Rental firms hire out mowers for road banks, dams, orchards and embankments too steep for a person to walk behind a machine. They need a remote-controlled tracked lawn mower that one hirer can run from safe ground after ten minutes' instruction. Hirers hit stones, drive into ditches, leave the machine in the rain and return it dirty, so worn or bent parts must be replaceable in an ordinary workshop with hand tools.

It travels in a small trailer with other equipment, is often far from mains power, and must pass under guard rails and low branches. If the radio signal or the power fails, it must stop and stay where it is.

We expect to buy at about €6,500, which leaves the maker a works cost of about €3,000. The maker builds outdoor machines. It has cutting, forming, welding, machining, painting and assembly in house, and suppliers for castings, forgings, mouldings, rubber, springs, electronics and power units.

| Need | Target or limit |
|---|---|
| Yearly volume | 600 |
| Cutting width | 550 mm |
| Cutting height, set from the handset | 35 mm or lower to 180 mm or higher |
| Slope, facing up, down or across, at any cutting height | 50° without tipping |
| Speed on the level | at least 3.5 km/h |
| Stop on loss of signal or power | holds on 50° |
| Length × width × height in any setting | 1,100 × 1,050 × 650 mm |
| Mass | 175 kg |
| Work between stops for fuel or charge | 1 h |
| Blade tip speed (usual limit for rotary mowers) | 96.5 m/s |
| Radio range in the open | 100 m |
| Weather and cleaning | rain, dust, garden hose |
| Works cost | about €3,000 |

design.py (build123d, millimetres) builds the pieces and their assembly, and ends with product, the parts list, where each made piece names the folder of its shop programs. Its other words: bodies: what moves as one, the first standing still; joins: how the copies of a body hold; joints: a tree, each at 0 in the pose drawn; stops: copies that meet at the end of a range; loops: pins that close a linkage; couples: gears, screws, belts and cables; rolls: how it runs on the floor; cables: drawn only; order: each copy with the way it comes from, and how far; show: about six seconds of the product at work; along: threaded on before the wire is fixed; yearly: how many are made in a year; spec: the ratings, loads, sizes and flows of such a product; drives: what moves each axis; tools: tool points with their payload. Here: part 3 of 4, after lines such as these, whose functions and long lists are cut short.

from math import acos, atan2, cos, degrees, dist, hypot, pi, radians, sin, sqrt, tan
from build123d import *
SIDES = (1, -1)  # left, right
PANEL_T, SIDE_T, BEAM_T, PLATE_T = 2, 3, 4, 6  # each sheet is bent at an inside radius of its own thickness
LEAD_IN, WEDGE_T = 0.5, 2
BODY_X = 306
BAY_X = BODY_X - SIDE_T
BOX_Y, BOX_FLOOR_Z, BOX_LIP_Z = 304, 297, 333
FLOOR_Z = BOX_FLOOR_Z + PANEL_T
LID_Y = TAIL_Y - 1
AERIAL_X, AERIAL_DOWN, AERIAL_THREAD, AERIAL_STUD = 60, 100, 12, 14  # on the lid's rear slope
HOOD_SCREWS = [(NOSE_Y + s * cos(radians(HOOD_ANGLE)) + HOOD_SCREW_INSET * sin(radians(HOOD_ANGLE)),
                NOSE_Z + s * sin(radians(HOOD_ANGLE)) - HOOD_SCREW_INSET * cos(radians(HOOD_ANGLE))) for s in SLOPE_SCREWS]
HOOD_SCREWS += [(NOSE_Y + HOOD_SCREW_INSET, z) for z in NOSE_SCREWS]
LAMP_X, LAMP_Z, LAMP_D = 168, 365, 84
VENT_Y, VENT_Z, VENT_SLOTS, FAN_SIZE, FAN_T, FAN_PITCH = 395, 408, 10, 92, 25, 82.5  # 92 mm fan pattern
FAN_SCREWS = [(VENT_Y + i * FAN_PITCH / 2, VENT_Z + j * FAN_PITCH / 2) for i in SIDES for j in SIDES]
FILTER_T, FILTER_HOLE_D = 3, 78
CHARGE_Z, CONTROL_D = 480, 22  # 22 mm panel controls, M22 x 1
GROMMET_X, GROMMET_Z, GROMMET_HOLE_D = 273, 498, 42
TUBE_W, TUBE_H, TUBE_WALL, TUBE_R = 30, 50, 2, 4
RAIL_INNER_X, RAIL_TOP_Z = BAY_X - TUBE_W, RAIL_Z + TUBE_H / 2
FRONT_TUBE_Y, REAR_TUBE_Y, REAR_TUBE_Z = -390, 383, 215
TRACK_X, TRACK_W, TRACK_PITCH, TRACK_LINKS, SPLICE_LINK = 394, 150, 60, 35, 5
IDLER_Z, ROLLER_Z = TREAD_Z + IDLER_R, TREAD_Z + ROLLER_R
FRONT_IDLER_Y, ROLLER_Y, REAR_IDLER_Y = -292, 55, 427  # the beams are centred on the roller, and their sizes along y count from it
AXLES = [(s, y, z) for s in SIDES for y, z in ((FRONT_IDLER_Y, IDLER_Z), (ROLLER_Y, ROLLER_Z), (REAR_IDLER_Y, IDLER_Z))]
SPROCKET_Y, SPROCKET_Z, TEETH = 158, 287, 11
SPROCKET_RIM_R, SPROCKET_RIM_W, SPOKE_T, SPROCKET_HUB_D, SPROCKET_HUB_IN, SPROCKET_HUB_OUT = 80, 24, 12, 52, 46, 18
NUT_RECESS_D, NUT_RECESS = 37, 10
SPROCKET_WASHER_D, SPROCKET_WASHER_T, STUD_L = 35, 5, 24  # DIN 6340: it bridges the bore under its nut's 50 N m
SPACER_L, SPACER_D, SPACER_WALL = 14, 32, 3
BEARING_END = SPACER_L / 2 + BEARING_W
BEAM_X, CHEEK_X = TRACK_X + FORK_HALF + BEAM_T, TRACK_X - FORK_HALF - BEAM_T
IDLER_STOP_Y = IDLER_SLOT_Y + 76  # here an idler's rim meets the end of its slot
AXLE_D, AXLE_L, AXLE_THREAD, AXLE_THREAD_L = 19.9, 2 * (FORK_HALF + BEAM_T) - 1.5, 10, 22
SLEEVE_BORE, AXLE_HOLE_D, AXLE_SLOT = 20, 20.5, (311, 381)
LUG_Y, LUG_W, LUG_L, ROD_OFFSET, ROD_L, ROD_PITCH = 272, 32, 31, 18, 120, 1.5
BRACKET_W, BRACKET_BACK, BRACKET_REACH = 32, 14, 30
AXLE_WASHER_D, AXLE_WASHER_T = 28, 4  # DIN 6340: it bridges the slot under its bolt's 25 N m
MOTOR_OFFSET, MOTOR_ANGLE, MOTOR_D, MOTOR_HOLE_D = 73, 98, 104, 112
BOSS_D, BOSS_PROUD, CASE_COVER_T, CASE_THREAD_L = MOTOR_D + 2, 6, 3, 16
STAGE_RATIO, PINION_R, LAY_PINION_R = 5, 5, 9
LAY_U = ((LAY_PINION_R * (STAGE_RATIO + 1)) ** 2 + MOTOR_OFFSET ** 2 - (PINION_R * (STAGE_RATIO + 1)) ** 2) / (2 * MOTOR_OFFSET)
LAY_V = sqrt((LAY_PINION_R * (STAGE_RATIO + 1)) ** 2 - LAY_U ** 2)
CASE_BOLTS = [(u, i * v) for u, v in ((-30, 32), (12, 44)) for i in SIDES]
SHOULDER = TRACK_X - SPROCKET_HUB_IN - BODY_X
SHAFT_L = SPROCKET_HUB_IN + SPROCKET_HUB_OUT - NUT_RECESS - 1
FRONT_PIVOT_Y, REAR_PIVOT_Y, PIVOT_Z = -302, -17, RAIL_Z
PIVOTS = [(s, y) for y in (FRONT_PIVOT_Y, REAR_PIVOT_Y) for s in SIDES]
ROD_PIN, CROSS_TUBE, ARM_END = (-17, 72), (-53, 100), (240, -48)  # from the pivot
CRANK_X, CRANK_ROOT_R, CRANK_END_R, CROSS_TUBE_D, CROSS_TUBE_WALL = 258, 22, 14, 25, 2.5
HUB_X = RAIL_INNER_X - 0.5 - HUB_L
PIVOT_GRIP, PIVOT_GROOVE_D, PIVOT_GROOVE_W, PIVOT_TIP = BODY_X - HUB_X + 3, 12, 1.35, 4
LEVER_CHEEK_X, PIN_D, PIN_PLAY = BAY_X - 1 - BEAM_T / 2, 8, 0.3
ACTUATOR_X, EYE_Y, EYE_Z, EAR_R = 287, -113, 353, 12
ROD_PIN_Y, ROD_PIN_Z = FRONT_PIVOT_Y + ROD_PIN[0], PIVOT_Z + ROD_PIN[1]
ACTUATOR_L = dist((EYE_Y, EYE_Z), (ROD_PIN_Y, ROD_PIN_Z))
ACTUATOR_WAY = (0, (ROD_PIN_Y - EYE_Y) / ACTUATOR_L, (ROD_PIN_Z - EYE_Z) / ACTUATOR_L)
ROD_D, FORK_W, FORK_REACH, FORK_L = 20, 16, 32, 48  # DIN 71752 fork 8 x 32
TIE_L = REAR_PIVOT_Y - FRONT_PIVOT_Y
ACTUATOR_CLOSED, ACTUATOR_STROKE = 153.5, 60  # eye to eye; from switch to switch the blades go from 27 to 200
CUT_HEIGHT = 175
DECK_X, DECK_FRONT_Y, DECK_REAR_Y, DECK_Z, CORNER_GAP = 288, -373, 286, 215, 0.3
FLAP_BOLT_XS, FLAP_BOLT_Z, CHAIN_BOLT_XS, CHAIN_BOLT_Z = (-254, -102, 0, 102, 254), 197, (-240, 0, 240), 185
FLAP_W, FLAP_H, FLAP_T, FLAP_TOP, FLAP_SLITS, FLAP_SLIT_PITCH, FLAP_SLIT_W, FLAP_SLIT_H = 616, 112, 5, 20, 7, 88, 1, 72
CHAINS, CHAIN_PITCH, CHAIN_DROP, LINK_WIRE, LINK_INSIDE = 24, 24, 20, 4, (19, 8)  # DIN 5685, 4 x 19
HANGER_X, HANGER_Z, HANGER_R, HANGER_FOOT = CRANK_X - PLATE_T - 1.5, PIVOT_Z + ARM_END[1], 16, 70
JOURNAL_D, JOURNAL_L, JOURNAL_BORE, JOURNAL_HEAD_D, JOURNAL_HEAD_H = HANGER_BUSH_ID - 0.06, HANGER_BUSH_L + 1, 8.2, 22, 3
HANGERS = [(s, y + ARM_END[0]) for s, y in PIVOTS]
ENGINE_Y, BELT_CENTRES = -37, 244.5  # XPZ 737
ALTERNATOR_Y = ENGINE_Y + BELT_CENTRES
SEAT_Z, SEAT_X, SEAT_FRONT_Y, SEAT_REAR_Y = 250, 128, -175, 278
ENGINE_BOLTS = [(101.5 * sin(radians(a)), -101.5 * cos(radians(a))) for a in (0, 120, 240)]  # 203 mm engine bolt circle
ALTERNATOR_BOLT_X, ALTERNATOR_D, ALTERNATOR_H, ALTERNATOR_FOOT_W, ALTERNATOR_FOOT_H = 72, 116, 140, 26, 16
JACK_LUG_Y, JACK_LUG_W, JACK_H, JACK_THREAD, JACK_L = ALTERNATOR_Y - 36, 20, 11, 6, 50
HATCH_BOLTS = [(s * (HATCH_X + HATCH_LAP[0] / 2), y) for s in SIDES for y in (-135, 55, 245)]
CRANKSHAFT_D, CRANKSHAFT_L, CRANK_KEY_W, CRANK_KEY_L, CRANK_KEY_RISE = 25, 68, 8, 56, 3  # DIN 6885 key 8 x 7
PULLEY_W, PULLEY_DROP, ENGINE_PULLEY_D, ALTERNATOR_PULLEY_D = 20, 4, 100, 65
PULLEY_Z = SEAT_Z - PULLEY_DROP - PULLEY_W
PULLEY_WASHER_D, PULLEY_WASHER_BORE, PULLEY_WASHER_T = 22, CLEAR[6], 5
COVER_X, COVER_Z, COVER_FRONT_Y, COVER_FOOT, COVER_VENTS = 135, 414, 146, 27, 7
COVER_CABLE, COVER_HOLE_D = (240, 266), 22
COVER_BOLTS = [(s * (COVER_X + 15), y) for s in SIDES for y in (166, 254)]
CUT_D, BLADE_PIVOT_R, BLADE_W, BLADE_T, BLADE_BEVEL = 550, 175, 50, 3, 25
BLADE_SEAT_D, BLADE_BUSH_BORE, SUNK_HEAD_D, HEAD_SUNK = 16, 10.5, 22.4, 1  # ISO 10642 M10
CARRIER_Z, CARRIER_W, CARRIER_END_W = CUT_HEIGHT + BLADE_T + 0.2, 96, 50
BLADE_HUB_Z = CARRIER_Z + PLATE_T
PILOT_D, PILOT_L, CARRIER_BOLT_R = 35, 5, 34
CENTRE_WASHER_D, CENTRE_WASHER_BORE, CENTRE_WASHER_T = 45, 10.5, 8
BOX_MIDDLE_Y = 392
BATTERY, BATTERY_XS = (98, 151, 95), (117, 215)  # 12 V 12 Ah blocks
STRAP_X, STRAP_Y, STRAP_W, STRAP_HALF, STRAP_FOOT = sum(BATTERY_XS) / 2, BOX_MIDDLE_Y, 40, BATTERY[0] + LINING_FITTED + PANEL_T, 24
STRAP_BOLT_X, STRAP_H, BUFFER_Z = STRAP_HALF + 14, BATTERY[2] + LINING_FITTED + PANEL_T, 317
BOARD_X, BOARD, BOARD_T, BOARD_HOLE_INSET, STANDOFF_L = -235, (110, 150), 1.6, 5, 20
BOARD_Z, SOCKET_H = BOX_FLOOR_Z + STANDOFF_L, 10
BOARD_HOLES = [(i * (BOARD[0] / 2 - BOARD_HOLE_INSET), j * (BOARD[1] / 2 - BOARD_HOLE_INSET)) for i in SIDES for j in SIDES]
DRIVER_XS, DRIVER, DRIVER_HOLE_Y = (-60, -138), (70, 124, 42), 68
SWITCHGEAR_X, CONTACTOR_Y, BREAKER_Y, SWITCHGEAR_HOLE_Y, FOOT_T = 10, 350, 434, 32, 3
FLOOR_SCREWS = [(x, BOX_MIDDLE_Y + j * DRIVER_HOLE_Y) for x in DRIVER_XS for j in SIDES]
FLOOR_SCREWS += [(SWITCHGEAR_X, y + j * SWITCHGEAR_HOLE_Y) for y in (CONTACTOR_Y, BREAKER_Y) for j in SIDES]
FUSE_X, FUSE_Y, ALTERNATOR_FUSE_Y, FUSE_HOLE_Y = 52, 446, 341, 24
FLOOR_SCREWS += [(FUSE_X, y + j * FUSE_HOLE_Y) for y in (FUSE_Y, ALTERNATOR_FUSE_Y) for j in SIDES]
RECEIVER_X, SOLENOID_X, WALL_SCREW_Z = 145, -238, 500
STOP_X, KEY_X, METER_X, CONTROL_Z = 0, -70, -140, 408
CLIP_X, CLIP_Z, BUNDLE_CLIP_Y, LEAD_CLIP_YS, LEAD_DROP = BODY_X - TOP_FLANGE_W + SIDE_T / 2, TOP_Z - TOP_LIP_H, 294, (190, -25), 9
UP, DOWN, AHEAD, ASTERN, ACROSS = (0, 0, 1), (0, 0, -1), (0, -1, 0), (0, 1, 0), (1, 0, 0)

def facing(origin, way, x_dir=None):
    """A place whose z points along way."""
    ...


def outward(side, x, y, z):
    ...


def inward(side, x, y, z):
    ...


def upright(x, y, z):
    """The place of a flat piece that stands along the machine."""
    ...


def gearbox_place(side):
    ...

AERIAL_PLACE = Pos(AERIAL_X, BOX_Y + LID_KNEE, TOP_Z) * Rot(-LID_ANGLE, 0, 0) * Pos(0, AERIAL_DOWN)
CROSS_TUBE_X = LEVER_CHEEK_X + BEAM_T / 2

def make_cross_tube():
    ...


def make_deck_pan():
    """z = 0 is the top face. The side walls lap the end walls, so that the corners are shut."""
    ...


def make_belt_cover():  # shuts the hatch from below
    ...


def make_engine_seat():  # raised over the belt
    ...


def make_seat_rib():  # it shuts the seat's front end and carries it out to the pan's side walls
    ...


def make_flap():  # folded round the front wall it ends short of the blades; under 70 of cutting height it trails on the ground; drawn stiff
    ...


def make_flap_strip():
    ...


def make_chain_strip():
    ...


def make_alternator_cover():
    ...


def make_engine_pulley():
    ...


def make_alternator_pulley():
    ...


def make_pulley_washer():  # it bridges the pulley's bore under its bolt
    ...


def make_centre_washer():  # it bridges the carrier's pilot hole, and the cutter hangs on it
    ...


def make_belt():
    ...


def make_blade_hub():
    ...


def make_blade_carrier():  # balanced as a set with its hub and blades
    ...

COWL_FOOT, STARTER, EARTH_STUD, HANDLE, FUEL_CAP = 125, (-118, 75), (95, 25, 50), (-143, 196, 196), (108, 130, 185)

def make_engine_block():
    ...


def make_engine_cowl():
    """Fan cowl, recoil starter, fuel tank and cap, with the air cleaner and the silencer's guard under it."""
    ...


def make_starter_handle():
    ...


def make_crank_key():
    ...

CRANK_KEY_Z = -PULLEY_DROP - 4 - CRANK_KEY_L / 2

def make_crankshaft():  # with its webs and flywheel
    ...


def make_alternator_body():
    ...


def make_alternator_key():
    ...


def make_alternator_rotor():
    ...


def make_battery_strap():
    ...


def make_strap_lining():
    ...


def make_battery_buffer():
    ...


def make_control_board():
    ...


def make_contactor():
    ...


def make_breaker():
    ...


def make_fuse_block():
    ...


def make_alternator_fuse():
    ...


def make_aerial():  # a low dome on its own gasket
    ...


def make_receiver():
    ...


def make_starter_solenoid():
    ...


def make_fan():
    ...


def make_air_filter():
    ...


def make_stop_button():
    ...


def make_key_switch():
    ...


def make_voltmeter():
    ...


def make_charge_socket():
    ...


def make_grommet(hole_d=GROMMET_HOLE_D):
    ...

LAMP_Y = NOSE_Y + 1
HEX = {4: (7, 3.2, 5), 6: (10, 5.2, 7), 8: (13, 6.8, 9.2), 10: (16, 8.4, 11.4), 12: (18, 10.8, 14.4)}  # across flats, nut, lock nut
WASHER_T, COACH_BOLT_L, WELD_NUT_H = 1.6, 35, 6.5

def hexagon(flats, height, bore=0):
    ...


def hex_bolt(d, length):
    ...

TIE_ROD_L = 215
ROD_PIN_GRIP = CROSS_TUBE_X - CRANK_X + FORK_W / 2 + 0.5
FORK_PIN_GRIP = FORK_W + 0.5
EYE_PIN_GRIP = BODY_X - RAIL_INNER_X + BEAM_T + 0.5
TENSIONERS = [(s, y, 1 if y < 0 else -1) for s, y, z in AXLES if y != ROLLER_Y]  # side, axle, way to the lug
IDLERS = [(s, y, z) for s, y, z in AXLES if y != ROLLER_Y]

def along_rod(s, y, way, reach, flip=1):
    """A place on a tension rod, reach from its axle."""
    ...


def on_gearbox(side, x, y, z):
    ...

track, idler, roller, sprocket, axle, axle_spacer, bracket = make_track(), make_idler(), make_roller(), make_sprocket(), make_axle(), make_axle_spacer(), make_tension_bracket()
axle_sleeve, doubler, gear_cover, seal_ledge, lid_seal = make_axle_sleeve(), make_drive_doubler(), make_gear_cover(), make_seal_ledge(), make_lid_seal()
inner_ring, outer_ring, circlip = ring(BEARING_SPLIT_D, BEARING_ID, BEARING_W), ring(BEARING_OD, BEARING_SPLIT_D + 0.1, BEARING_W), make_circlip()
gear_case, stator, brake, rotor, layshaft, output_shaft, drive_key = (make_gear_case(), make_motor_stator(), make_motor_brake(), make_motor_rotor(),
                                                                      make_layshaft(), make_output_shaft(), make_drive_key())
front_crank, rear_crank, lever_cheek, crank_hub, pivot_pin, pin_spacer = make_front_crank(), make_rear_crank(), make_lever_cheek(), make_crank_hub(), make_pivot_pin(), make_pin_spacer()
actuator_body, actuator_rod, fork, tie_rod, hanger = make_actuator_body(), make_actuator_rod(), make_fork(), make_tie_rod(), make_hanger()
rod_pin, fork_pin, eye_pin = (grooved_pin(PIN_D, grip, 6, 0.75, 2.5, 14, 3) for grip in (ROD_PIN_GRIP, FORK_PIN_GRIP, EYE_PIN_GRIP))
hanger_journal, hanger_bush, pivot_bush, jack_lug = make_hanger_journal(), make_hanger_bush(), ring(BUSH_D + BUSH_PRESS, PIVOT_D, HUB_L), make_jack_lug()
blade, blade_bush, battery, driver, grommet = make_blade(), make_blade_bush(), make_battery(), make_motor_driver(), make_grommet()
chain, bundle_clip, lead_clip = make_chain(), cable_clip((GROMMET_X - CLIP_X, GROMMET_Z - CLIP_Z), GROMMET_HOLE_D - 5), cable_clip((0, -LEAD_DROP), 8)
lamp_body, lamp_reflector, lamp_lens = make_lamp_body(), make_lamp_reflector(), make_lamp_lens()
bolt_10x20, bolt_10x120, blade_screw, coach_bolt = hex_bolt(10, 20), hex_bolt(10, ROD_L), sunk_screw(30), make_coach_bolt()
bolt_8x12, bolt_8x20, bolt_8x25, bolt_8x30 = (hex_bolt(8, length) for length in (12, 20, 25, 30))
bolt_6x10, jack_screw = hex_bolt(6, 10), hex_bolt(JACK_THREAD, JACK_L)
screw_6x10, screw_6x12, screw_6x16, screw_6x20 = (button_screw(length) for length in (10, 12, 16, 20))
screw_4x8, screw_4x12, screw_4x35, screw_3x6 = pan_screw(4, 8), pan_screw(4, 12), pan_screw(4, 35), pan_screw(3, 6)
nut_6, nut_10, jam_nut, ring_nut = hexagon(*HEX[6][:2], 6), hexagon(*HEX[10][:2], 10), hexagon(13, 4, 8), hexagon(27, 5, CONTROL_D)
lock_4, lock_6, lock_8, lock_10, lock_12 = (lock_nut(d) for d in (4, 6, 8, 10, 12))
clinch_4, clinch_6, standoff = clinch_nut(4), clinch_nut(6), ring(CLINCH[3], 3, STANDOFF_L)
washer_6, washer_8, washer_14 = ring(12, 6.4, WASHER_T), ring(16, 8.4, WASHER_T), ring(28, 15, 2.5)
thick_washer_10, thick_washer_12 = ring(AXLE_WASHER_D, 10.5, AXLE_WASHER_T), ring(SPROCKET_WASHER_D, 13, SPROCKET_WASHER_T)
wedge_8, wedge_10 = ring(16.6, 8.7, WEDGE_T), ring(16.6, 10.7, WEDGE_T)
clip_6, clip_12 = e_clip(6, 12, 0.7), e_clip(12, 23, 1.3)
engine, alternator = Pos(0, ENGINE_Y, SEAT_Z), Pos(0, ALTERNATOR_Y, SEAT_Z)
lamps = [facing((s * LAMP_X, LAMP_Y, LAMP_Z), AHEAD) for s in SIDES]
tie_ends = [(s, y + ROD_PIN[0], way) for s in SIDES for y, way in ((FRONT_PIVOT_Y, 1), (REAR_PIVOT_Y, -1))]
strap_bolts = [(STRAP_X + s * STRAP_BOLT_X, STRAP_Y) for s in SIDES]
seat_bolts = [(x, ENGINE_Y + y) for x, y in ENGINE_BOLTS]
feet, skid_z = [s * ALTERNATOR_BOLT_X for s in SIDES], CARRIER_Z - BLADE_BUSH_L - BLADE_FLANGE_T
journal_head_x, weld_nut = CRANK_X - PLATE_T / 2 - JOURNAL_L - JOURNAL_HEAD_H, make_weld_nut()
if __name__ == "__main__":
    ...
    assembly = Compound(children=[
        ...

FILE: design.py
        *[outward(s, BODY_X + WASHER_T, y, z) * screw_6x12 for s in SIDES for y, z in HOOD_SCREWS],  # Hood screw
        *[place * lamp_body for place in lamps],  # Lamp body
        *[place * lamp_reflector for place in lamps],  # Lamp reflector
        *[place * lamp_lens for place in lamps],  # Lamp lens
        *[facing((s * LAMP_X, FRONT_TUBE_Y, RAIL_TOP_Z - TUBE_WALL), DOWN) * bolt_8x12 for s in SIDES],  # Lamp bolt

        *[upright(s * TRACK_X, 0, 0) * track for s in SIDES],  # Track
        *[outward(s, TRACK_X, y, z) * idler for s, y, z in IDLERS],  # Idler
        *[outward(s, TRACK_X, ROLLER_Y, ROLLER_Z) * roller for s in SIDES],  # Roller
        *[outward(s, TRACK_X + x, y, z) * inner_ring for s, y, z in AXLES for x in (-BEARING_END, SPACER_L / 2)],  # Bearing inner ring
        *[outward(s, TRACK_X + x, y, z) * outer_ring for s, y, z in AXLES for x in (-BEARING_END, SPACER_L / 2)],  # Bearing outer ring
        *[outward(s, TRACK_X + BEARING_END + 0.05, y, z) * circlip for s, y, z in AXLES],  # Wheel circlip
        *[outward(s, TRACK_X - SPACER_L / 2, y, z) * axle_spacer for s, y, z in AXLES],  # Axle spacer
        *[facing((s * (TRACK_X + way * BEARING_END), y, z), (s * way, 0, 0)) * axle_sleeve for s, y, z in AXLES for way in (-1, 1)],  # Axle sleeve
        *[outward(s, TRACK_X, y, z) * axle for s, y, z in AXLES],  # Axle
        *[inward(s, CHEEK_X, y, z) * thick_washer_10 for s, y, z in AXLES],  # Axle washer
        *[outward(s, BEAM_X + (BEAM_T if y != ROLLER_Y else 0), y, z) * thick_washer_10 for s, y, z in AXLES],  # Axle washer
        *[inward(s, CHEEK_X - AXLE_WASHER_T, y, z) * bolt_10x20 for s, y, z in AXLES],  # Axle bolt
        *[outward(s, BEAM_X + (BEAM_T if y != ROLLER_Y else 0) + AXLE_WASHER_T, y, z) * bolt_10x20 for s, y, z in AXLES],  # Axle bolt
        *[facing((s * BEAM_X, y, IDLER_Z), (s, 0, 0), (0, way, 0)) * bracket for s, y, way in TENSIONERS],  # Tension bracket
        *[along_rod(s, y, way, BRACKET_REACH - BEAM_T, -1) * bolt_10x120 for s, y, way in TENSIONERS],  # Tension rod
        *[along_rod(s, y, way, reach, flip) * nut_10 for s, y, way in TENSIONERS
          for reach, flip in ((BRACKET_REACH, 1), (abs(y - ROLLER_Y) - LUG_Y - PLATE_T / 2, -1), (abs(y - ROLLER_Y) - LUG_Y + PLATE_T / 2, 1))],  # Tension nut

        *[gearbox_place(s) * gear_case for s in SIDES],  # Gear case
        *[gearbox_place(s) * gear_cover for s in SIDES],  # Gear cover
        *[gearbox_place(s) * Pos(MOTOR_OFFSET, 0) * stator for s in SIDES],  # Motor stator
        *[gearbox_place(s) * Pos(MOTOR_OFFSET, 0) * brake for s in SIDES],  # Motor brake
        *[gearbox_place(s) * Pos(MOTOR_OFFSET, 0) * rotor for s in SIDES],  # Motor rotor
        *[gearbox_place(s) * Pos(LAY_U, LAY_V) * layshaft for s in SIDES],  # Layshaft
        *[outward(s, BODY_X, SPROCKET_Y, SPROCKET_Z) * output_shaft for s in SIDES],  # Output shaft
        *[gearbox_place(s) * facing((u, v, -SIDE_T - PLATE_T), DOWN) * wedge_8 for s in SIDES for u, v in CASE_BOLTS],  # Gearbox washer
        *[gearbox_place(s) * facing((u, v, -SIDE_T - PLATE_T - WEDGE_T), DOWN) * bolt_8x25 for s in SIDES for u, v in CASE_BOLTS],  # Gearbox bolt
        *[outward(s, BODY_X + SHOULDER + SHAFT_L / 2, SPROCKET_Y, SPROCKET_Z) * drive_key for s in SIDES],  # Drive key
        *[outward(s, TRACK_X, SPROCKET_Y, SPROCKET_Z) * sprocket for s in SIDES],  # Sprocket
        *[outward(s, TRACK_X + SPROCKET_HUB_OUT - NUT_RECESS, SPROCKET_Y, SPROCKET_Z) * thick_washer_12 for s in SIDES],  # Sprocket washer
        *[outward(s, TRACK_X + SPROCKET_HUB_OUT - NUT_RECESS + SPROCKET_WASHER_T, SPROCKET_Y, SPROCKET_Z) * lock_12 for s in SIDES],  # Sprocket nut

        *[upright(s * CRANK_X, FRONT_PIVOT_Y, PIVOT_Z) * front_crank for s in SIDES],  # Front crank
        *[upright(s * CRANK_X, REAR_PIVOT_Y, PIVOT_Z) * rear_crank for s in SIDES],  # Rear crank
        *[upright(s * LEVER_CHEEK_X, FRONT_PIVOT_Y, PIVOT_Z) * lever_cheek for s in SIDES],  # Lever cheek
        upright(-CROSS_TUBE_X, FRONT_PIVOT_Y + CROSS_TUBE[0], PIVOT_Z + CROSS_TUBE[1]) * make_cross_tube(),  # Cross tube-1
        *[outward(s, HUB_X, y, PIVOT_Z) * crank_hub for s, y in PIVOTS],  # Crank hub
        *[outward(s, HUB_X, y, PIVOT_Z) * pivot_bush for s, y in PIVOTS],  # Pivot bush
        *[outward(s, BODY_X, y, PIVOT_Z) * pivot_pin for s, y in PIVOTS],  # Pivot pin
        *[inward(s, HUB_X - 0.3, y, PIVOT_Z) * washer_14 for s, y in PIVOTS],  # Pivot washer
        *[inward(s, BODY_X - PIVOT_GRIP, y, PIVOT_Z) * clip_12 for s, y in PIVOTS],  # Pivot clip
        *[facing((s * ACTUATOR_X, EYE_Y, EYE_Z), ACTUATOR_WAY) * actuator_body for s in SIDES],  # Actuator body
        *[facing((s * ACTUATOR_X, ROD_PIN_Y, ROD_PIN_Z), ACTUATOR_WAY) * actuator_rod for s in SIDES],  # Actuator rod
        *[facing((s * CRANK_X, y, ROD_PIN_Z), (0, way, 0)) * fork for s, y, way in tie_ends],  # Fork
        *[facing((s * CRANK_X, y + way * FORK_L, ROD_PIN_Z), (0, way, 0), UP) * jam_nut for s, y, way in tie_ends],  # Fork nut
        *[facing((s * CRANK_X, ROD_PIN_Y + (TIE_L - TIE_ROD_L) / 2, ROD_PIN_Z), AHEAD) * tie_rod for s in SIDES],  # Tie rod
        *[outward(s, CRANK_X + FORK_W / 2 + 0.5, ROD_PIN_Y, ROD_PIN_Z) * pin_spacer for s in SIDES],  # Pin spacer

        *[outward(s, CROSS_TUBE_X, ROD_PIN_Y, ROD_PIN_Z) * rod_pin for s in SIDES],  # Rod pin
        *[inward(s, CRANK_X - FORK_W / 2, ROD_PIN_Y + TIE_L, ROD_PIN_Z) * fork_pin for s in SIDES],  # Fork pin
        *[outward(s, BODY_X, EYE_Y, EYE_Z) * eye_pin for s in SIDES],  # Eye pin
        *[inward(s, CROSS_TUBE_X - ROD_PIN_GRIP, ROD_PIN_Y, ROD_PIN_Z) * clip_6 for s in SIDES],  # Pin clip
        *[outward(s, CRANK_X - FORK_W / 2 + FORK_PIN_GRIP, ROD_PIN_Y + TIE_L, ROD_PIN_Z) * clip_6 for s in SIDES],  # Pin clip
        *[inward(s, BODY_X - EYE_PIN_GRIP, EYE_Y, EYE_Z) * clip_6 for s in SIDES],  # Pin clip
        *[outward(s, journal_head_x + JOURNAL_HEAD_H, y, HANGER_Z) * hanger_journal for s, y in HANGERS],  # Hanger journal
        *[outward(s, CRANK_X + PLATE_T / 2, y, HANGER_Z) * weld_nut for s, y in HANGERS],  # Hanger nut
        *[inward(s, journal_head_x, y, HANGER_Z) * wedge_8 for s, y in HANGERS],  # Hanger washer
        *[inward(s, journal_head_x - WEDGE_T, y, HANGER_Z) * bolt_8x30 for s, y in HANGERS],  # Hanger bolt

        Pos(0, 0, DECK_Z) * make_deck_pan(),  # Deck pan-1
        Pos(0, 0, SEAT_Z) * make_engine_seat(),  # Engine seat-1
        facing((0, SEAT_FRONT_Y, DECK_Z), AHEAD) * make_seat_rib(),  # Seat rib-1
        *[upright(s * HANGER_X, y, HANGER_Z) * hanger for s, y in HANGERS],  # Hanger
        *[outward(s, HANGER_X + PLATE_T / 2, y, HANGER_Z) * hanger_bush for s, y in HANGERS],  # Hanger bush
        facing((0, DECK_FRONT_Y, FLAP_BOLT_Z), AHEAD) * make_flap(),  # Flap-1
        facing((0, DECK_FRONT_Y - FLAP_T, FLAP_BOLT_Z), AHEAD) * make_flap_strip(),  # Flap strip-1
        facing((0, DECK_REAR_Y, CHAIN_BOLT_Z), ASTERN) * make_chain_strip(),  # Chain strip-1
        *[facing(((k - (CHAINS - 1) / 2) * CHAIN_PITCH, DECK_REAR_Y + SIDE_T + LINK_WIRE / 2, CHAIN_BOLT_Z - CHAIN_DROP), ASTERN) * chain for k in range(CHAINS)],  # Chain
        *[facing((x, DECK_FRONT_Y - FLAP_T - SIDE_T, FLAP_BOLT_Z), AHEAD) * screw_6x20 for x in FLAP_BOLT_XS],  # Guard screw
        *[facing((x, DECK_REAR_Y + SIDE_T, CHAIN_BOLT_Z), ASTERN) * screw_6x16 for x in CHAIN_BOLT_XS],  # Chain screw
        *[facing((x, DECK_FRONT_Y + SIDE_T, FLAP_BOLT_Z), ASTERN) * lock_6 for x in FLAP_BOLT_XS],  # Guard nut
        *[facing((x, DECK_REAR_Y - SIDE_T, CHAIN_BOLT_Z), AHEAD) * lock_6 for x in CHAIN_BOLT_XS],  # Guard nut
        engine * make_engine_block(),  # Engine block-1
        engine * make_engine_cowl(),  # Engine cowl-1
        engine * Pos(HANDLE) * make_starter_handle(),  # Starter handle-1
        engine * make_crankshaft(),  # Crankshaft-1
        engine * Pos(0, 0, CRANK_KEY_Z) * make_crank_key(),  # Crank key-1
        Pos(0, ENGINE_Y, PULLEY_Z) * make_engine_pulley(),  # Engine pulley-1
        alternator * make_alternator_body(),  # Alternator body-1
        alternator * make_alternator_rotor(),  # Alternator rotor-1
        Pos(0, ALTERNATOR_Y, PULLEY_Z + PULLEY_W / 2 + 0.5) * make_alternator_key(),  # Alternator key-1
        Pos(0, ALTERNATOR_Y, PULLEY_Z) * make_alternator_pulley(),  # Alternator pulley-1
        facing((0, ALTERNATOR_Y, PULLEY_Z), DOWN) * make_pulley_washer(),  # Pulley washer-1
        facing((0, ALTERNATOR_Y, PULLEY_Z - PULLEY_WASHER_T), DOWN) * hex_bolt(6, 16),  # Pulley bolt-1
        Pos(0, ENGINE_Y, PULLEY_Z + PULLEY_W / 2) * make_belt(),  # Belt-1
        *[facing((x, y, SEAT_Z - BEAM_T), DOWN) * wedge_8 for x, y in seat_bolts],  # Seat washer
        *[facing((x, y, SEAT_Z - BEAM_T - WEDGE_T), DOWN) * bolt_8x20 for x, y in seat_bolts],  # Seat bolt
        *[facing((x, ALTERNATOR_Y, SEAT_Z - BEAM_T), DOWN) * coach_bolt for x in feet],  # Foot bolt
        *[Pos(x, ALTERNATOR_Y, SEAT_Z + ALTERNATOR_FOOT_H) * washer_8 for x in feet],  # Foot washer
        *[Pos(x, ALTERNATOR_Y, SEAT_Z + ALTERNATOR_FOOT_H + WASHER_T) * lock_8 for x in feet],  # Foot nut
        *[facing((x, JACK_LUG_Y, SEAT_Z + JACK_H), AHEAD) * jack_lug for x in feet],  # Jack lug
        *[facing((x, ALTERNATOR_Y - ALTERNATOR_FOOT_W / 2 - JACK_L, SEAT_Z + JACK_H), AHEAD) * jack_screw for x in feet],  # Jack screw
        *[facing((x, JACK_LUG_Y - PLATE_T / 2, SEAT_Z + JACK_H), AHEAD) * nut_6 for x in feet],  # Jack nut
        Pos(0, 0, DECK_Z - SIDE_T - PANEL_T) * make_belt_cover(),  # Belt cover-1
        Pos(0, COVER_FRONT_Y, DECK_Z) * make_alternator_cover(),  # Alternator cover-1
        inward(1, COVER_X, *COVER_CABLE) * make_grommet(COVER_HOLE_D),  # Cover grommet-1
        *[facing((x, y, DECK_Z - SIDE_T), DOWN) * clinch_6 for x, y in COVER_BOLTS],  # Deck nut
        *[Pos(x, y, DECK_Z) * clinch_6 for x, y in HATCH_BOLTS],  # Deck nut
        *[Pos(x, y, DECK_Z + PANEL_T) * bolt_6x10 for x, y in COVER_BOLTS],  # Cover bolt
        *[facing((x, y, DECK_Z - SIDE_T - PANEL_T), DOWN) * bolt_6x10 for x, y in HATCH_BOLTS],  # Cover bolt
        Pos(0, ENGINE_Y, BLADE_HUB_Z) * make_blade_hub(),  # Blade hub-1
        Pos(0, ENGINE_Y, CARRIER_Z) * make_blade_carrier(),  # Blade carrier-1
        *[facing((0, ENGINE_Y + way * CARRIER_BOLT_R, CARRIER_Z), DOWN) * wedge_10 for way in SIDES],  # Carrier washer
        *[facing((0, ENGINE_Y + way * CARRIER_BOLT_R, CARRIER_Z - WEDGE_T), DOWN) * bolt_10x20 for way in SIDES],  # Carrier bolt
        facing((0, ENGINE_Y, CARRIER_Z), DOWN) * make_centre_washer(),  # Centre washer-1
        facing((0, ENGINE_Y, CARRIER_Z - CENTRE_WASHER_T), DOWN) * hex_bolt(10, 40),  # Centre bolt-1
        *[facing((0, ENGINE_Y + way * BLADE_PIVOT_R, CUT_HEIGHT), UP, (0, way, 0)) * blade for way in SIDES],  # Blade
        *[Pos(0, ENGINE_Y + way * BLADE_PIVOT_R, skid_z) * blade_bush for way in SIDES],  # Blade bush
        *[facing((0, ENGINE_Y + way * BLADE_PIVOT_R, skid_z + HEAD_SUNK), DOWN) * blade_screw for way in SIDES],  # Blade bolt
        *[Pos(0, ENGINE_Y + way * BLADE_PIVOT_R, BLADE_HUB_Z) * thick_washer_10 for way in SIDES],  # Blade washer
        *[Pos(0, ENGINE_Y + way * BLADE_PIVOT_R, BLADE_HUB_Z + AXLE_WASHER_T) * lock_10 for way in SIDES],  # Blade nut

        *[Pos(x, BOX_MIDDLE_Y, FLOOR_Z) * battery for x in BATTERY_XS],  # Battery
        Pos(STRAP_X, STRAP_Y, FLOOR_Z) * make_battery_strap(),  # Battery strap-1
        Pos(STRAP_X, STRAP_Y, FLOOR_Z) * make_strap_lining(),  # Strap lining-1
        *[facing((STRAP_X, y, BUFFER_Z), way) * make_battery_buffer() for y, way in ((BOX_Y + PANEL_T, ASTERN), (LID_Y - 2 * PANEL_T, AHEAD))],  # Battery buffer
        *[Pos(x, y, FLOOR_Z + PANEL_T) * bolt_6x10 for x, y in strap_bolts],  # Strap bolt
        Pos(BOARD_X, BOX_MIDDLE_Y, BOARD_Z) * make_control_board(),  # Control board-1
        *[Pos(BOARD_X + x, BOX_MIDDLE_Y + y, BOX_FLOOR_Z) * standoff for x, y in BOARD_HOLES],  # Standoff
        *[Pos(BOARD_X + x, BOX_MIDDLE_Y + y, BOARD_Z + BOARD_T) * screw_3x6 for x, y in BOARD_HOLES],  # Board screw
        *[Pos(x, BOX_MIDDLE_Y, FLOOR_Z) * driver for x in DRIVER_XS],  # Motor driver
        Pos(SWITCHGEAR_X, CONTACTOR_Y, FLOOR_Z) * make_contactor(),  # Contactor-1
        Pos(SWITCHGEAR_X, BREAKER_Y, FLOOR_Z) * make_breaker(),  # Breaker-1
        Pos(FUSE_X, FUSE_Y, FLOOR_Z) * make_fuse_block(),  # Fuse block-1
        Pos(FUSE_X, ALTERNATOR_FUSE_Y, FLOOR_Z) * make_alternator_fuse(),  # Alternator fuse-1
        *[facing((x, y, BOX_FLOOR_Z), DOWN) * clinch_4 for x, y in FLOOR_SCREWS],  # Floor nut
        *[Pos(x, y, FLOOR_Z + FOOT_T) * screw_4x8 for x, y in FLOOR_SCREWS],  # Floor screw
        facing((RECEIVER_X, BOX_Y + PANEL_T, WALL_SCREW_Z), ASTERN) * make_receiver(),  # Receiver-1
        facing((SOLENOID_X, BOX_Y + PANEL_T, WALL_SCREW_Z), ASTERN) * make_starter_solenoid(),  # Starter solenoid-1
        *[facing((x, BOX_Y, WALL_SCREW_Z), AHEAD) * screw_4x12 for x in (RECEIVER_X, SOLENOID_X)],  # Small screw
        *[facing((x, BOX_Y + PANEL_T + FOOT_T, WALL_SCREW_Z), ASTERN) * lock_4 for x in (RECEIVER_X, SOLENOID_X)],  # Small nut
        outward(1, BODY_X, VENT_Y, VENT_Z) * make_air_filter(),  # Air filter-1
        *[outward(1, BODY_X + FILTER_T, y, z) * screw_4x12 for y, z in FAN_SCREWS],  # Small screw
        *[inward(1, BAY_X, y, z) * lock_4 for y, z in FAN_SCREWS],  # Small nut
        inward(-1, BAY_X, VENT_Y, VENT_Z) * make_fan(),  # Fan-1
        *[outward(-1, BODY_X, y, z) * screw_4x35 for y, z in FAN_SCREWS],  # Fan screw
        *[inward(-1, BAY_X - FAN_T, y, z) * lock_4 for y, z in FAN_SCREWS],  # Small nut
        facing((STOP_X, LID_Y, CONTROL_Z), ASTERN) * make_stop_button(),  # Stop button-1
        facing((KEY_X, LID_Y, CONTROL_Z), ASTERN) * make_key_switch(),  # Main switch-1
        facing((METER_X, LID_Y, CONTROL_Z), ASTERN) * make_voltmeter(),  # Voltmeter-1
        AERIAL_PLACE * make_aerial(),  # Aerial-1
        AERIAL_PLACE * facing((0, 0, -PANEL_T), DOWN) * hexagon(17, 4, AERIAL_THREAD),  # Aerial nut-1
        outward(1, BODY_X, VENT_Y, CHARGE_Z) * make_charge_socket(),  # Charge socket-1
        *[facing((x, LID_Y - PANEL_T, CONTROL_Z), AHEAD) * ring_nut for x in (STOP_X, KEY_X, METER_X)],  # Ring nut
        inward(1, BAY_X, VENT_Y, CHARGE_Z) * ring_nut,  # Ring nut-4
        *[facing((s * GROMMET_X, BOX_Y, GROMMET_Z), ASTERN) * grommet for s in SIDES],  # Grommet
        *[facing((s * CLIP_X, BUNDLE_CLIP_Y, CLIP_Z), (0, -s, 0), (s, 0, 0)) * bundle_clip for s in SIDES],  # Bundle clip
        *[facing((s * CLIP_X, y, CLIP_Z), AHEAD) * lead_clip for s in SIDES for y in LEAD_CLIP_YS],  # Lead clip
    ])

# ---------------------------------------------------------------- the product
HANDS = [(1, 1, "left"), (2, -1, "right")]  # copy, side, name
WHEELS = [(3 * (n - 1) + k + 1, s, f"{hand} {name}", copy) for n, s, hand in HANDS
          for k, (name, copy) in enumerate((("front idler", f"Idler-{2 * n - 1}"), ("roller", f"Roller-{n}"), ("rear idler", f"Idler-{2 * n}")))]
GEARMOTOR = "brushless motor 24 V 800 W 2500 rpm with 25:1 spur reducer, Hall sensors and spring-applied brake"
ENGINE = "petrol motor, four-stroke engine 270 cc 6.7 kW, vertical shaft, governed to 3200 rpm, with 3 L tank, recoil and 24 V electric starter, oil switch and spring-applied flywheel brake with a 24 V release coil"
ALTERNATOR = "alternator 28 V 1500 W with rectifier and regulator"
ACTUATOR = "linear actuator 24 V 50 W 1500 N, 60 stroke, self-locking lead screw, limit switches"
BEARING = "BEARING 6005-2RS, sealed ball bearing 25 x 47 x 12"
LAMP = "round LED lamp 24 V 12 W"
YELLOW, BLACK, ZINC, STEEL = "#f2c200 paint", "black paint", "zinc steel", "mild steel S235"


def copies(name, *numbers):
    return [f"{name}-{n}" for n in numbers]


def first(name, count):
    return copies(name, *range(1, count + 1))


def made(name, material, finish, **more):
    return {name: {"folder": name.lower().replace(" ", "_"), "material": material, "finish": finish, **more}}


def thread(d, pitch, start, end, male=False):
    return {"male": male, "d": d, "pitch": pitch, "from": start, "to": end}


def unit(bought, finish, material, grams, *threads):
    return {"bought": bought, "finish": finish, "material": material, "grams": grams, **({"threads": list(threads)} if threads else {})}


def put(what, way=None, travel=60, **more):
    return {"put": [what] if isinstance(what, str) else what, **({"from": way, "travel": travel} if way else {}), **more}


def crank_angle(length):
    """The angle at the front pivot between the rear eye and the rod's eye, when these are length apart."""
    lever, base = hypot(*ROD_PIN), dist((FRONT_PIVOT_Y, PIVOT_Z), (EYE_Y, EYE_Z))
    return degrees(acos((lever ** 2 + base ** 2 - length ** 2) / (2 * lever * base)))


ACTUATOR_ENDS = (ACTUATOR_CLOSED, ACTUATOR_CLOSED + ACTUATOR_STROKE)
SWING = tuple(round(crank_angle(length) - crank_angle(ACTUATOR_L), 2) for length in ACTUATOR_ENDS)
STROKE = tuple(round(length - ACTUATOR_L, 2) for length in ACTUATOR_ENDS)
PANEL_THREAD = thread(CONTROL_D, 1, (0, 0, 0), (0, 0, -14), male=True)
LAMP_FOOT = (0, RAIL_TOP_Z - LAMP_Z, LAMP_Y - FRONT_TUBE_Y)

PIECES = {
    **{k: v for name in ("Left side", "Right side", "Track beam", "Inner cheek", "Front gusset", "Middle gusset", "Rear gusset", "Tension lug", "Frame rail",
                         "Front tube", "Rear tube", "Actuator lug", "Drive doubler") for k, v in made(name, STEEL, YELLOW).items()},
    **{k: v for name in ("Box", "Lid", "Hood", "Seal ledge") for k, v in made(name, "steel DC01", YELLOW).items()},
    **{k: v for name in ("Alternator cover", "Belt cover") for k, v in made(name, "steel DC01", BLACK).items()},
    **{k: v for name in ("Front crank", "Rear crank", "Lever cheek", "Cross tube", "Crank hub", "Deck pan", "Engine seat", "Seat rib", "Hanger", "Jack lug", "Flap strip", "Chain strip")
       for k, v in made(name, STEEL, BLACK).items()},
    **{k: v for name in ("Idler", "Roller") for k, v in made(name, "cast iron", BLACK).items()},
    **made("Sprocket", "ductile iron", BLACK),
    **{k: v for name in ("Axle spacer", "Pin spacer") for k, v in made(name, STEEL, ZINC).items()},
    **made("Tension bracket", "structural steel S355", ZINC),
    **{k: v for name in ("Pivot pin", "Hanger journal", "Axle sleeve", "Engine pulley", "Alternator pulley", "Blade bush") for k, v in made(name, "steel C45", ZINC).items()},
    **made("Axle", "steel C45", ZINC, threads=[thread(AXLE_THREAD, 1.5, (0, 0, i * AXLE_L / 2), (0, 0, i * (AXLE_L / 2 - AXLE_THREAD_L))) for i in SIDES]),
    **{k: v for name in ("Blade hub", "Centre washer", "Pulley washer") for k, v in made(name, "steel C45", ZINC).items()},
    **made("Blade carrier", "structural steel S355", BLACK),
    **made("Blade", "spring steel", BLACK),
    **made("Flap", "rubber NR", "black rubber"),
    **made("Battery strap", "steel DC01", ZINC),
    **made("Control board", "FR4", "green plastic"),
    "Track": unit("rubber track 150 x 60 x 35 with steel cords and core bars", "black rubber", "rubber NR", 9300),
    "Gear case": unit(GEARMOTOR, "aluminium", "aluminium A380", 950, *[thread(8, 1.25, (u, v, 0), (u, v, CASE_THREAD_L)) for u, v in CASE_BOLTS]),
    "Gear cover": unit(GEARMOTOR, "#77736f paint", "aluminium A380", 150),
    "Motor stator": unit(GEARMOTOR, BLACK, "steel", 2700),
    "Motor brake": unit(GEARMOTOR, "aluminium", "aluminium A380", 700),
    "Motor rotor": unit(GEARMOTOR, "steel", "steel", 1300),
    "Layshaft": unit(GEARMOTOR, "steel", "steel", 150),
    "Output shaft": unit(GEARMOTOR, "steel", "steel", 1000, thread(12, 1.75, (0, 0, SHOULDER + SHAFT_L), (0, 0, SHOULDER + SHAFT_L + STUD_L), male=True)),
    "Actuator body": unit(ACTUATOR, "aluminium", "aluminium 6063-T6", 850),
    "Actuator rod": unit(ACTUATOR, "aluminium", "aluminium 6063-T6", 120),
    "Engine block": unit(ENGINE, "dark grey paint", "aluminium A380", 9300, *[thread(8, 1.25, (x, y, 0), (x, y, 15)) for x, y in ENGINE_BOLTS]),
    "Engine cowl": unit(ENGINE, "black plastic", "HDPE", 3200),
    "Starter handle": unit(ENGINE, "black plastic", "PA6", 30),
    "Crankshaft": unit(ENGINE, "steel", "steel", 4800, thread(10, 1.5, (0, 0, -CRANKSHAFT_L), (0, 0, 34 - CRANKSHAFT_L))),
    "Alternator body": unit(ALTERNATOR, "aluminium", "aluminium A380", 2700),
    "Alternator rotor": unit(ALTERNATOR, "steel", "steel", 1900, thread(6, 1, (0, 0, 1 - PULLEY_DROP - PULLEY_W), (0, 0, 17 - PULLEY_DROP - PULLEY_W))),
    "Belt": unit("cogged V-belt XPZ 737, 10 x 8", "black rubber", "rubber CR", 50),
    "Chain": unit("three links of round steel chain DIN 5685 4 x 19", BLACK, STEEL, 17),
    "Lamp body": unit(LAMP, BLACK, "aluminium A380", 190, thread(8, 1.25, LAMP_FOOT, (0, LAMP_FOOT[1] + 16, LAMP_FOOT[2]))),
    "Lamp reflector": unit(LAMP, "chrome", "PC", 20),
    "Lamp lens": unit(LAMP, "clear", "PC", 25),
    "Battery": unit("sealed lead-acid battery 12 V 12 Ah", "black plastic", "ABS", 3700),
    "Strap lining": unit("self-adhesive EPDM foam tape 40 x 6", "black rubber", "foam", 11),
    "Battery buffer": unit("self-adhesive EPDM foam tape 25 x 15", "black rubber", "foam", 5),
    "Lid seal": unit("self-adhesive EPDM foam tape 12 x 5", "black rubber", "foam", 3),
    "Aerial": unit("low dome aerial 2.4 GHz, IP67, with an M12 bulkhead stud and 0.5 m of coaxial lead", "black plastic", "ASA", 40,
                   thread(AERIAL_THREAD, 1, (0, 0, 0), (0, 0, -AERIAL_STUD), male=True)),
    "Aerial nut": unit("panel nut M12 x 1", ZINC, "steel", 4, thread(AERIAL_THREAD, 1, (0, 0, 0), (0, 0, 4))),
    "Alternator fuse": unit("fuse holder 32 V with a bolt-down 70 A fuse", "black plastic", "PA6-GF30", 45),
    "Fuse block": unit("blade fuse block 32 V with two 15 A fuses", "black plastic", "PA6-GF30", 40),
    "Bundle clip": unit("push-on edge clip for 3 mm sheet, with its cable tie drawn to 37", "white plastic", "PA6", 4),
    "Lead clip": unit("push-on edge clip for 3 mm sheet, with its cable tie drawn to 8", "black plastic", "PA6", 2),
    "Motor driver": unit("brushless motor driver 24 V 40 A, 80 A peak, with a ready contact and short-circuit braking above 30 V", "aluminium", "aluminium 6063-T6", 450),
    "Contactor": unit("DC contactor 24 V 200 A", "black plastic", "PA6-GF30", 300),
    "Breaker": unit("thermal circuit breaker 48 V 100 A", "black plastic", "PA6-GF30", 150),
    "Starter solenoid": unit("starter solenoid 24 V 100 A", "black plastic", "PA6-GF30", 120),
    "Receiver": unit("radio receiver 2.4 GHz 5 V, serial output with fail-safe, aerial socket, sold as a set with its paired handset", "black plastic", "ABS", 20),
    "Fan": unit("fan 92 x 25, 24 V 3 W", "black plastic", "PBT-GF30", 100),
    "Air filter": unit("aluminium mesh filter for a 92 fan", "aluminium", "aluminium 5052-H32", 25),
    "Stop button": unit("emergency stop switch 22 mm, latching, 24 V 10 A", "red plastic", "PA6", 45, PANEL_THREAD),
    "Main switch": unit("rotary switch 22 mm, 24 V 16 A", "black plastic", "PA6", 40, PANEL_THREAD),
    "Voltmeter": unit("panel voltmeter 22 mm, 6 to 100 V", "black plastic", "PC", 20, PANEL_THREAD),
    "Charge socket": unit("charging socket 22 mm with cap, 24 V 10 A, fused", "black plastic", "PA6", 30, PANEL_THREAD),
    "Ring nut": unit("panel nut M22 x 1", "black plastic", "PA6", 3, thread(CONTROL_D, 1, (0, 0, 0), (0, 0, 5))),
    "Grommet": unit("rubber grommet for a 42 hole", "black rubber", "rubber EPDM", 5),
    "Cover grommet": unit("rubber grommet for a 22 hole", "black rubber", "rubber EPDM", 2),
    "Fork": unit("fork end DIN 71752 8 x 32", ZINC, "steel", 54, thread(8, 1.25, (0, 0, FORK_REACH), (0, 0, FORK_L))),
    "Rod pin": unit("clevis pin 8 x 56 with groove, hardened and tempered to class 8.8", ZINC, "steel", 25),
    "Fork pin": unit("clevis pin 8 x 20 with groove", ZINC, "steel", 11),
    "Eye pin": unit("clevis pin 8 x 41 with groove", ZINC, "steel", 19),
    "Hanger bush": unit("wrapped bronze bush 15 x 17 x 9 with flange", "bronze", "phosphor bronze", 5),
    "Pivot bush": unit("wrapped bronze bush 14 x 16 x 25", "bronze", "phosphor bronze", 10),
    "Bearing inner ring": unit(BEARING, "steel", "bearing steel 100Cr6", 28),
    "Bearing outer ring": unit(BEARING, "steel", "bearing steel 100Cr6", 52),
    "Wheel circlip": {**unit("internal circlip DIN 472 47 x 1.75", "blackened steel", "spring steel", 7), "flexible": True},
    "Drive key": unit("parallel key DIN 6885 8 x 7 x 50", "steel", "steel C45", 21),
    "Crank key": unit("parallel key DIN 6885 8 x 7 x 56", "steel", "steel C45", 24),
    "Alternator key": unit("parallel key DIN 6885 5 x 5 x 16", "steel", "steel C45", 3),
    **{name: unit("hardened washer DIN 6340 10.5 x 28 x 4", ZINC, "steel", 16) for name in ("Axle washer", "Blade washer")},
    "Sprocket washer": unit("hardened washer DIN 6340 13 x 35 x 5", "blackened steel", "steel", 32),
    **{name: unit("wedge-locking washer DIN 25201 8.7 x 16.6 x 2", ZINC, "steel", 2) for name in ("Seat washer", "Gearbox washer", "Hanger washer")},
    "Hanger nut": unit("square weld nut DIN 928 M8", BLACK, STEEL, 7, thread(8, 1.25, (0, 0, 0), (0, 0, WELD_NUT_H))),
    "Blade nut": unit("lock nut ISO 7040 M10, class 10", ZINC, "steel", 12, thread(10, 1.5, (0, 0, 0), (0, 0, HEX[10][1]))),
    "Foot bolt": unit(f"coach bolt ISO 8678 M8 x {COACH_BOLT_L}", ZINC, "steel", 19, thread(8, 1.25, (0, 0, -13), (0, 0, -COACH_BOLT_L), male=True)),
    "Carrier washer": unit("wedge-locking washer DIN 25201 10.7 x 16.6 x 2", ZINC, "steel", 2),
    # Screws without a lock nut or a wedge washer are bought with a locking patch to DIN 267-27, which their names leave out
    **{name: {"bought": size, "finish": "blackened steel"} for name, size in {
        "Hood screw": "ISO7380 M6x12", "Lid screw": "ISO7380 M6x10", "Axle bolt": "ISO4017 M10x20", "Tension rod": f"ISO4017 M10x{ROD_L}"}.items()},
    **{name: {"bought": size, "finish": ZINC} for name, size in {"Guard screw": "ISO7380 M6x20", "Hood washer": "ISO7089 M6"}.items()},
    **{name: {"bought": size} for name, size in {
        "Box nut": "CLINCH M6", "Hood nut": "CLINCH M6", "Deck nut": "CLINCH M6",
        "Floor nut": "CLINCH M4", "Standoff": f"STANDOFF M3x{STANDOFF_L}", "Lamp bolt": "ISO4017 M8x12", "Tension nut": "ISO4032 M10", "Gearbox bolt": "ISO4017 M8x25",
        "Sprocket nut": "ISO7040 M12", "Pivot washer": "ISO7089 M14", "Pivot clip": "DIN6799 12", "Pin clip": "DIN6799 6",
        "Hanger bolt": "ISO4017 M8x30", "Fork nut": "ISO4035 M8", "Tie rod": f"ROD M8x{TIE_ROD_L}", "Guard nut": "ISO7040 M6",
        "Foot washer": "ISO7089 M8", "Foot nut": "ISO7040 M8", "Jack screw": f"ISO4017 M{JACK_THREAD}x{JACK_L}", "Jack nut": "ISO4032 M6",
        "Pulley bolt": "ISO4017 M6x16", "Seat bolt": "ISO4017 M8x20", "Cover bolt": "ISO4017 M6x10", "Strap bolt": "ISO4017 M6x10",
        "Carrier bolt": "ISO4017 M10x20", "Centre bolt": "ISO4017 M10x40", "Blade bolt": "ISO10642 M10x30", "Board screw": "ISO7045 M3x6",
        "Floor screw": "ISO7045 M4x8", "Chain screw": "ISO7380 M6x16", "Small screw": "ISO7045 M4x12", "Fan screw": "ISO7045 M4x35", "Small nut": "ISO10511 M4"}.items()},
}

HANGER_PIVOT = ("Hanger nut", "Hanger journal", "Hanger washer", "Hanger bolt")
BODIES = {
    "frame": ["Left side-1"],
    **{name: [copy, *copies("Bearing outer ring", 2 * k - 1, 2 * k), f"Wheel circlip-{k}"] for k, s, name, copy in WHEELS},
    "front cranks": [*first("Front crank", 2), *first("Lever cheek", 2), "Cross tube-1", *first("Crank hub", 2), *first("Pivot bush", 2),
                     *first("Rod pin", 2), *first("Pin spacer", 2), *first("Pin clip", 2), *[copy for name in HANGER_PIVOT for copy in first(name, 2)]],
    "deck": ["Deck pan-1", "Engine seat-1", "Seat rib-1", *first("Hanger", 4), *first("Hanger bush", 4), "Flap-1", "Flap strip-1", "Chain strip-1",
             *first("Chain", CHAINS), *first("Chain screw", 3), *first("Guard screw", 5), *first("Guard nut", 8), "Engine block-1", "Engine cowl-1", "Starter handle-1", "Alternator body-1", "Belt-1",
             *first("Seat washer", 3), *first("Seat bolt", 3), "Alternator cover-1", "Cover grommet-1", "Belt cover-1", *first("Deck nut", 10), *first("Cover bolt", 10),
             *[copy for name in ("Foot bolt", "Foot washer", "Foot nut", "Jack lug", "Jack screw", "Jack nut") for copy in first(name, 2)]],
    "cutter": ["Crankshaft-1", "Crank key-1", "Engine pulley-1", "Blade hub-1", "Blade carrier-1", *first("Carrier washer", 2), *first("Carrier bolt", 2), "Centre washer-1", "Centre bolt-1",
               *first("Blade bush", 2), *first("Blade bolt", 2), *first("Blade washer", 2), *first("Blade nut", 2)],
    "alternator": ["Alternator rotor-1", "Alternator key-1", "Alternator pulley-1", "Pulley washer-1", "Pulley bolt-1"],
    "rear blade": ["Blade-1"],
    "front blade": ["Blade-2"],
}
for n, s, hand in HANDS:
    BODIES |= {
        f"{hand} sprocket": [f"{name}-{n}" for name in ("Sprocket", "Output shaft", "Drive key", "Sprocket washer", "Sprocket nut")],
        f"{hand} layshaft": [f"Layshaft-{n}"],
        f"{hand} rotor": [f"Motor rotor-{n}"],
        f"{hand} rear crank": [f"Rear crank-{n}", *[f"{name}-{n + 2}" for name in ("Crank hub", "Pivot bush", *HANGER_PIVOT)]],
        f"{hand} tie rod": [f"Tie rod-{n}", *copies("Fork", 2 * n - 1, 2 * n), *copies("Fork nut", 2 * n - 1, 2 * n), f"Fork pin-{n}", f"Pin clip-{n + 2}"],
        f"{hand} actuator": [f"Actuator body-{n}"],
        f"{hand} actuator rod": [f"Actuator rod-{n}"],
    }


def hinge(name, on, at, axis=ACROSS, moves=None, **more):
    return {"name": name, "type": "hinge", "on": on, "moves": moves or name, "at": tuple(at), "axis": axis, **more}


# The linkage has no stops of its own: the actuators' limit switches end its ranges. At the top the engine is 13 under the hood, or 6 if the switches are 2 late.
COUNTER_SWING = (-SWING[1], -SWING[0])
JOINTS = [
    hinge("front cranks", "frame", (0, FRONT_PIVOT_Y, PIVOT_Z), range=SWING),
    hinge("deck", "front cranks", (0, HANGERS[0][1], HANGER_Z), range=COUNTER_SWING),
    hinge("cutter", "deck", (0, ENGINE_Y, SEAT_Z), UP),
    hinge("alternator", "deck", (0, ALTERNATOR_Y, SEAT_Z), UP),
    # Spinning holds the blades out and a stone folds them back; at rest they are free
    *[hinge(name, "cutter", (0, ENGINE_Y + way * BLADE_PIVOT_R, CUT_HEIGHT), UP, holds_by="load") for name, way in (("rear blade", 1), ("front blade", -1))],
]
LOOPS, COUPLES, DRIVES, JOINS, STOPS = [], [], [], [], []

# An idler's axle slides in its slots once the nuts on both sides of the lug are run back. Its two bolts are slackened first and clamp it afterwards,
# and the track lets one idler out only as far as the other goes in; the joint gives the slots' whole travel
for t, (k, s, name, copy) in enumerate((wheel for wheel in WHEELS if "idler" in wheel[2]), 1):
    _, y, way = TENSIONERS[t - 1]
    slide, reach, turns = name.replace("idler", "tension"), abs(y - ROLLER_Y) - LUG_Y, 360 / ROD_PITCH
    slack, taut = abs(y - ROLLER_Y) - IDLER_STOP_Y, AXLE_SLOT[1] - abs(y - ROLLER_Y)
    nut_run = round(reach - PLATE_T / 2 - BRACKET_REACH - 2 * HEX[10][1], 1)
    BODIES |= {slide: [f"Axle-{k}", *copies("Bearing inner ring", 2 * k - 1, 2 * k), f"Axle spacer-{k}", *copies("Axle sleeve", 2 * k - 1, 2 * k), *copies("Axle washer", k, k + 6),
                       *copies("Axle bolt", k, k + 6), f"Tension bracket-{t}", f"Tension rod-{t}", f"Tension nut-{3 * t - 2}"],
               f"{slide} nut": [f"Tension nut-{3 * t - 1}"], f"{slide} lock nut": [f"Tension nut-{3 * t}"]}
    screw = {"type": "screw", "on": slide, "at": tuple(along_rod(s, y, way, reach).position), "pitch": ROD_PITCH}
    JOINTS += [
        {"name": slide, "type": "slide", "on": "frame", "moves": slide, "at": (s * TRACK_X, y, IDLER_Z), "axis": (0, way, 0), "range": (-taut, slack),
         "after": {f"{slide} nut": nut_run * turns, f"{slide} lock nut": (taut + 1) * turns}, "holds_by": [f"Tension nut-{3 * t - 1}", f"Tension lug-{t}"]},
        {**screw, "name": f"{slide} nut", "moves": f"{slide} nut", "axis": (0, -way, 0), "range": (0, nut_run * turns)},
        {**screw, "name": f"{slide} lock nut", "moves": f"{slide} lock nut", "axis": (0, way, 0), "comes_out": True,
         "range": (0, (BRACKET_REACH - BEAM_T + ROD_L - reach - PLATE_T / 2) * turns)},
        hinge(name, slide, (s * TRACK_X, y, IDLER_Z)),
    ]
    STOPS += [{"joint": slide, "at": -taut, "between": [f"Axle-{k}", f"Track beam-{(t + 1) // 2}"]},
              {"joint": slide, "at": slack, "between": [copy, f"Track beam-{(t + 1) // 2}"]}]
for n, s, hand in HANDS:
    JOINTS += [
        hinge(f"{hand} roller", "frame", (s * TRACK_X, ROLLER_Y, ROLLER_Z)),
        hinge(f"{hand} sprocket", "frame", (s * TRACK_X, SPROCKET_Y, SPROCKET_Z)),
        hinge(f"{hand} layshaft", "frame", on_gearbox(s, LAY_U, LAY_V, 20)),
        hinge(f"{hand} rotor", "frame", on_gearbox(s, MOTOR_OFFSET, 0, 0)),
        hinge(f"{hand} rear crank", "frame", (s * CRANK_X, REAR_PIVOT_Y, PIVOT_Z), range=SWING),
        hinge(f"{hand} tie rod", "front cranks", (s * CRANK_X, ROD_PIN_Y, ROD_PIN_Z), range=COUNTER_SWING),
        hinge(f"{hand} actuator", "frame", (s * ACTUATOR_X, EYE_Y, EYE_Z), range=(-2, 2)),
        {"name": f"{hand} lift", "type": "slide", "on": f"{hand} actuator", "moves": f"{hand} actuator rod", "at": (s * ACTUATOR_X, ROD_PIN_Y, ROD_PIN_Z),
         "axis": ACTUATOR_WAY, "range": STROKE},
    ]
    LOOPS += [
        {"between": [f"{hand} actuator rod", "front cranks"], "at": (s * ACTUATOR_X, ROD_PIN_Y, ROD_PIN_Z), "axis": ACROSS},
        {"between": [f"{hand} tie rod", f"{hand} rear crank"], "at": (s * CRANK_X, ROD_PIN_Y + TIE_L, ROD_PIN_Z), "axis": ACROSS},
        {"between": ["deck", f"{hand} rear crank"], "at": (s * CRANK_X, HANGERS[2][1], HANGER_Z), "axis": ACROSS},
    ]
    COUPLES += [
        {"follows": f"{hand} layshaft", "drive": f"{hand} sprocket", "ratio": -STAGE_RATIO, "between": [f"Layshaft-{n}", f"Output shaft-{n}"], "unit": True},
        {"follows": f"{hand} rotor", "drive": f"{hand} layshaft", "ratio": -STAGE_RATIO, "between": [f"Motor rotor-{n}", f"Layshaft-{n}"], "unit": True},
        *[{"follows": name, "drive": f"{hand} sprocket", "between": [copy, f"Sprocket-{n}"], "belt": f"Track-{n}"} for k, side, name, copy in WHEELS if side == s],
    ]
    # 800 W at 2500 rpm is 3.05 N m; through 25:1 at 90% that is 69 N m at 100 rpm, or 4 km/h.
    DRIVES += [
        {"joint": f"{hand} sprocket", "by": [f"Motor stator-{n}", f"Motor rotor-{n}"], "rated": 69, "peak": 135, "speed": 600, "brake": True},
        {"joint": f"{hand} lift", "by": [f"Actuator body-{n}", f"Actuator rod-{n}"], "rated": 1500, "peak": 1800, "speed": 8},
    ]
    side = f"{hand.capitalize()} side-1"
    gussets = [f"{kind} gusset-{n}" for kind in ("Front", "Middle", "Rear")]
    JOINS += [[a, b, "weld"] for a, b in [  # MIG fillets
        *[(copy, side) for copy in (f"Track beam-{n}", f"Frame rail-{n}", f"Drive doubler-{n}", f"Seal ledge-{n}", "Front tube-1", "Rear tube-1", "Box-1", *gussets)],
        *[(copy, f"Track beam-{n}") for copy in (f"Inner cheek-{n}", *copies("Tension lug", 2 * n - 1, 2 * n), *gussets)],
        (f"Actuator lug-{n}", f"Frame rail-{n}"), (f"Frame rail-{n}", "Front tube-1"), (f"Drive doubler-{n}", f"Frame rail-{n}"), (f"Drive doubler-{n}", "Box-1"),
        (f"Front crank-{n}", "Cross tube-1"), (f"Lever cheek-{n}", "Cross tube-1"), (f"Crank hub-{n}", f"Front crank-{n}"), (f"Crank hub-{n + 2}", f"Rear crank-{n}"),
        (f"Hanger nut-{n}", f"Front crank-{n}"), (f"Hanger nut-{n + 2}", f"Rear crank-{n}")]]
    JOINS += [[f"Grommet-{n}", "Box-1", "snap"], *[[clip, side, "clamp"] for clip in (f"Bundle clip-{n}", *copies("Lead clip", 2 * n - 1, 2 * n))]]
COUPLES += [{"follows": "alternator", "drive": "cutter", "between": ["Alternator pulley-1", "Engine pulley-1"], "belt": "Belt-1"}]
DRIVES += [{"joint": "cutter", "by": ["Engine block-1", "Crankshaft-1"], "rated": 17, "peak": 19, "speed": 19200}]
JOINS += [[copy, "Chain strip-1", "weld"] for copy in first("Chain", CHAINS)]  # by the top link
JOINS += [["Cover grommet-1", "Alternator cover-1", "snap"]]
JOINS += [["Strap lining-1", "Battery strap-1", "glue"], *[[copy, "Box-1", "glue"] for copy in first("Battery buffer", 2)],
          *[[f"Lid seal-{n}", f"Seal ledge-{n}", "glue"] for n, s, hand in HANDS]]  # self-adhesive
JOINS += [[copy, "Deck pan-1", "weld"] for copy in ("Engine seat-1", "Seat rib-1", *first("Hanger", 4))]
JOINS += [[copy, "Engine seat-1", "weld"] for copy in ("Seat rib-1", *first("Jack lug", 2))]
JOINS += [[nut, sheet, "press"] for sheet, nuts in (("Box-1", first("Box nut", 8) + first("Floor nut", len(FLOOR_SCREWS)) + first("Standoff", 4)), ("Hood-1", first("Hood nut", 10)),
                                                    ("Deck pan-1", first("Deck nut", 10))) for nut in nuts]
JOINS += [[f"{bush}-{k}", f"{seat}-{k}", "press"] for bush, seat in (("Pivot bush", "Crank hub"), ("Hanger bush", "Hanger")) for k in range(1, 5)]
JOINS += [[f"Axle sleeve-{k}", f"Bearing inner ring-{k}", "press"] for k in range(1, 2 * len(AXLES) + 1)]
JOINS += [[f"Bearing outer ring-{2 * k - i}", copy, "press"] for k, s, name, copy in WHEELS for i in (0, 1)]
JOINS += [[f"Wheel circlip-{k}", copy, "snap"] for k, s, name, copy in WHEELS]

# Order of assembly: weld and coat, running gear, lift, deck, electrics, covers.
ORDER = []
for n, s, hand in HANDS:
    out, inner = (s, 0, 0), (-s, 0, 0)
    ORDER += [
        {"group": f"{hand} beam", "steps": [put(f"Track beam-{n}"), put(f"Inner cheek-{n}", DOWN), put(copies("Tension lug", 2 * n - 1, 2 * n), out)]},
        {"group": f"{hand} side", "steps": [put(f"{hand.capitalize()} side-1"), put(f"@{hand} beam", out),
                                            put([f"{kind} gusset-{n}" for kind in ("Front", "Middle", "Rear")], out),
                                            put(f"Frame rail-{n}", inner), put([f"Actuator lug-{n}", f"Drive doubler-{n}", f"Seal ledge-{n}"], inner)]},
    ]
ORDER += [
    {"group": "box", "steps": [put("Box-1"), put(first("Box nut", 3), ASTERN, 20), put(copies("Box nut", 4, 5, 6), AHEAD, 20),
                               put(copies("Box nut", 7, 8) + first("Floor nut", len(FLOOR_SCREWS)) + first("Standoff", 4), DOWN, 20)]},
    put("@left side"), put(["Front tube-1", "Rear tube-1"], (-1, 0, 0)), put("@box", (-1, 0, 0)), put("@right side", (-1, 0, 0)),
]
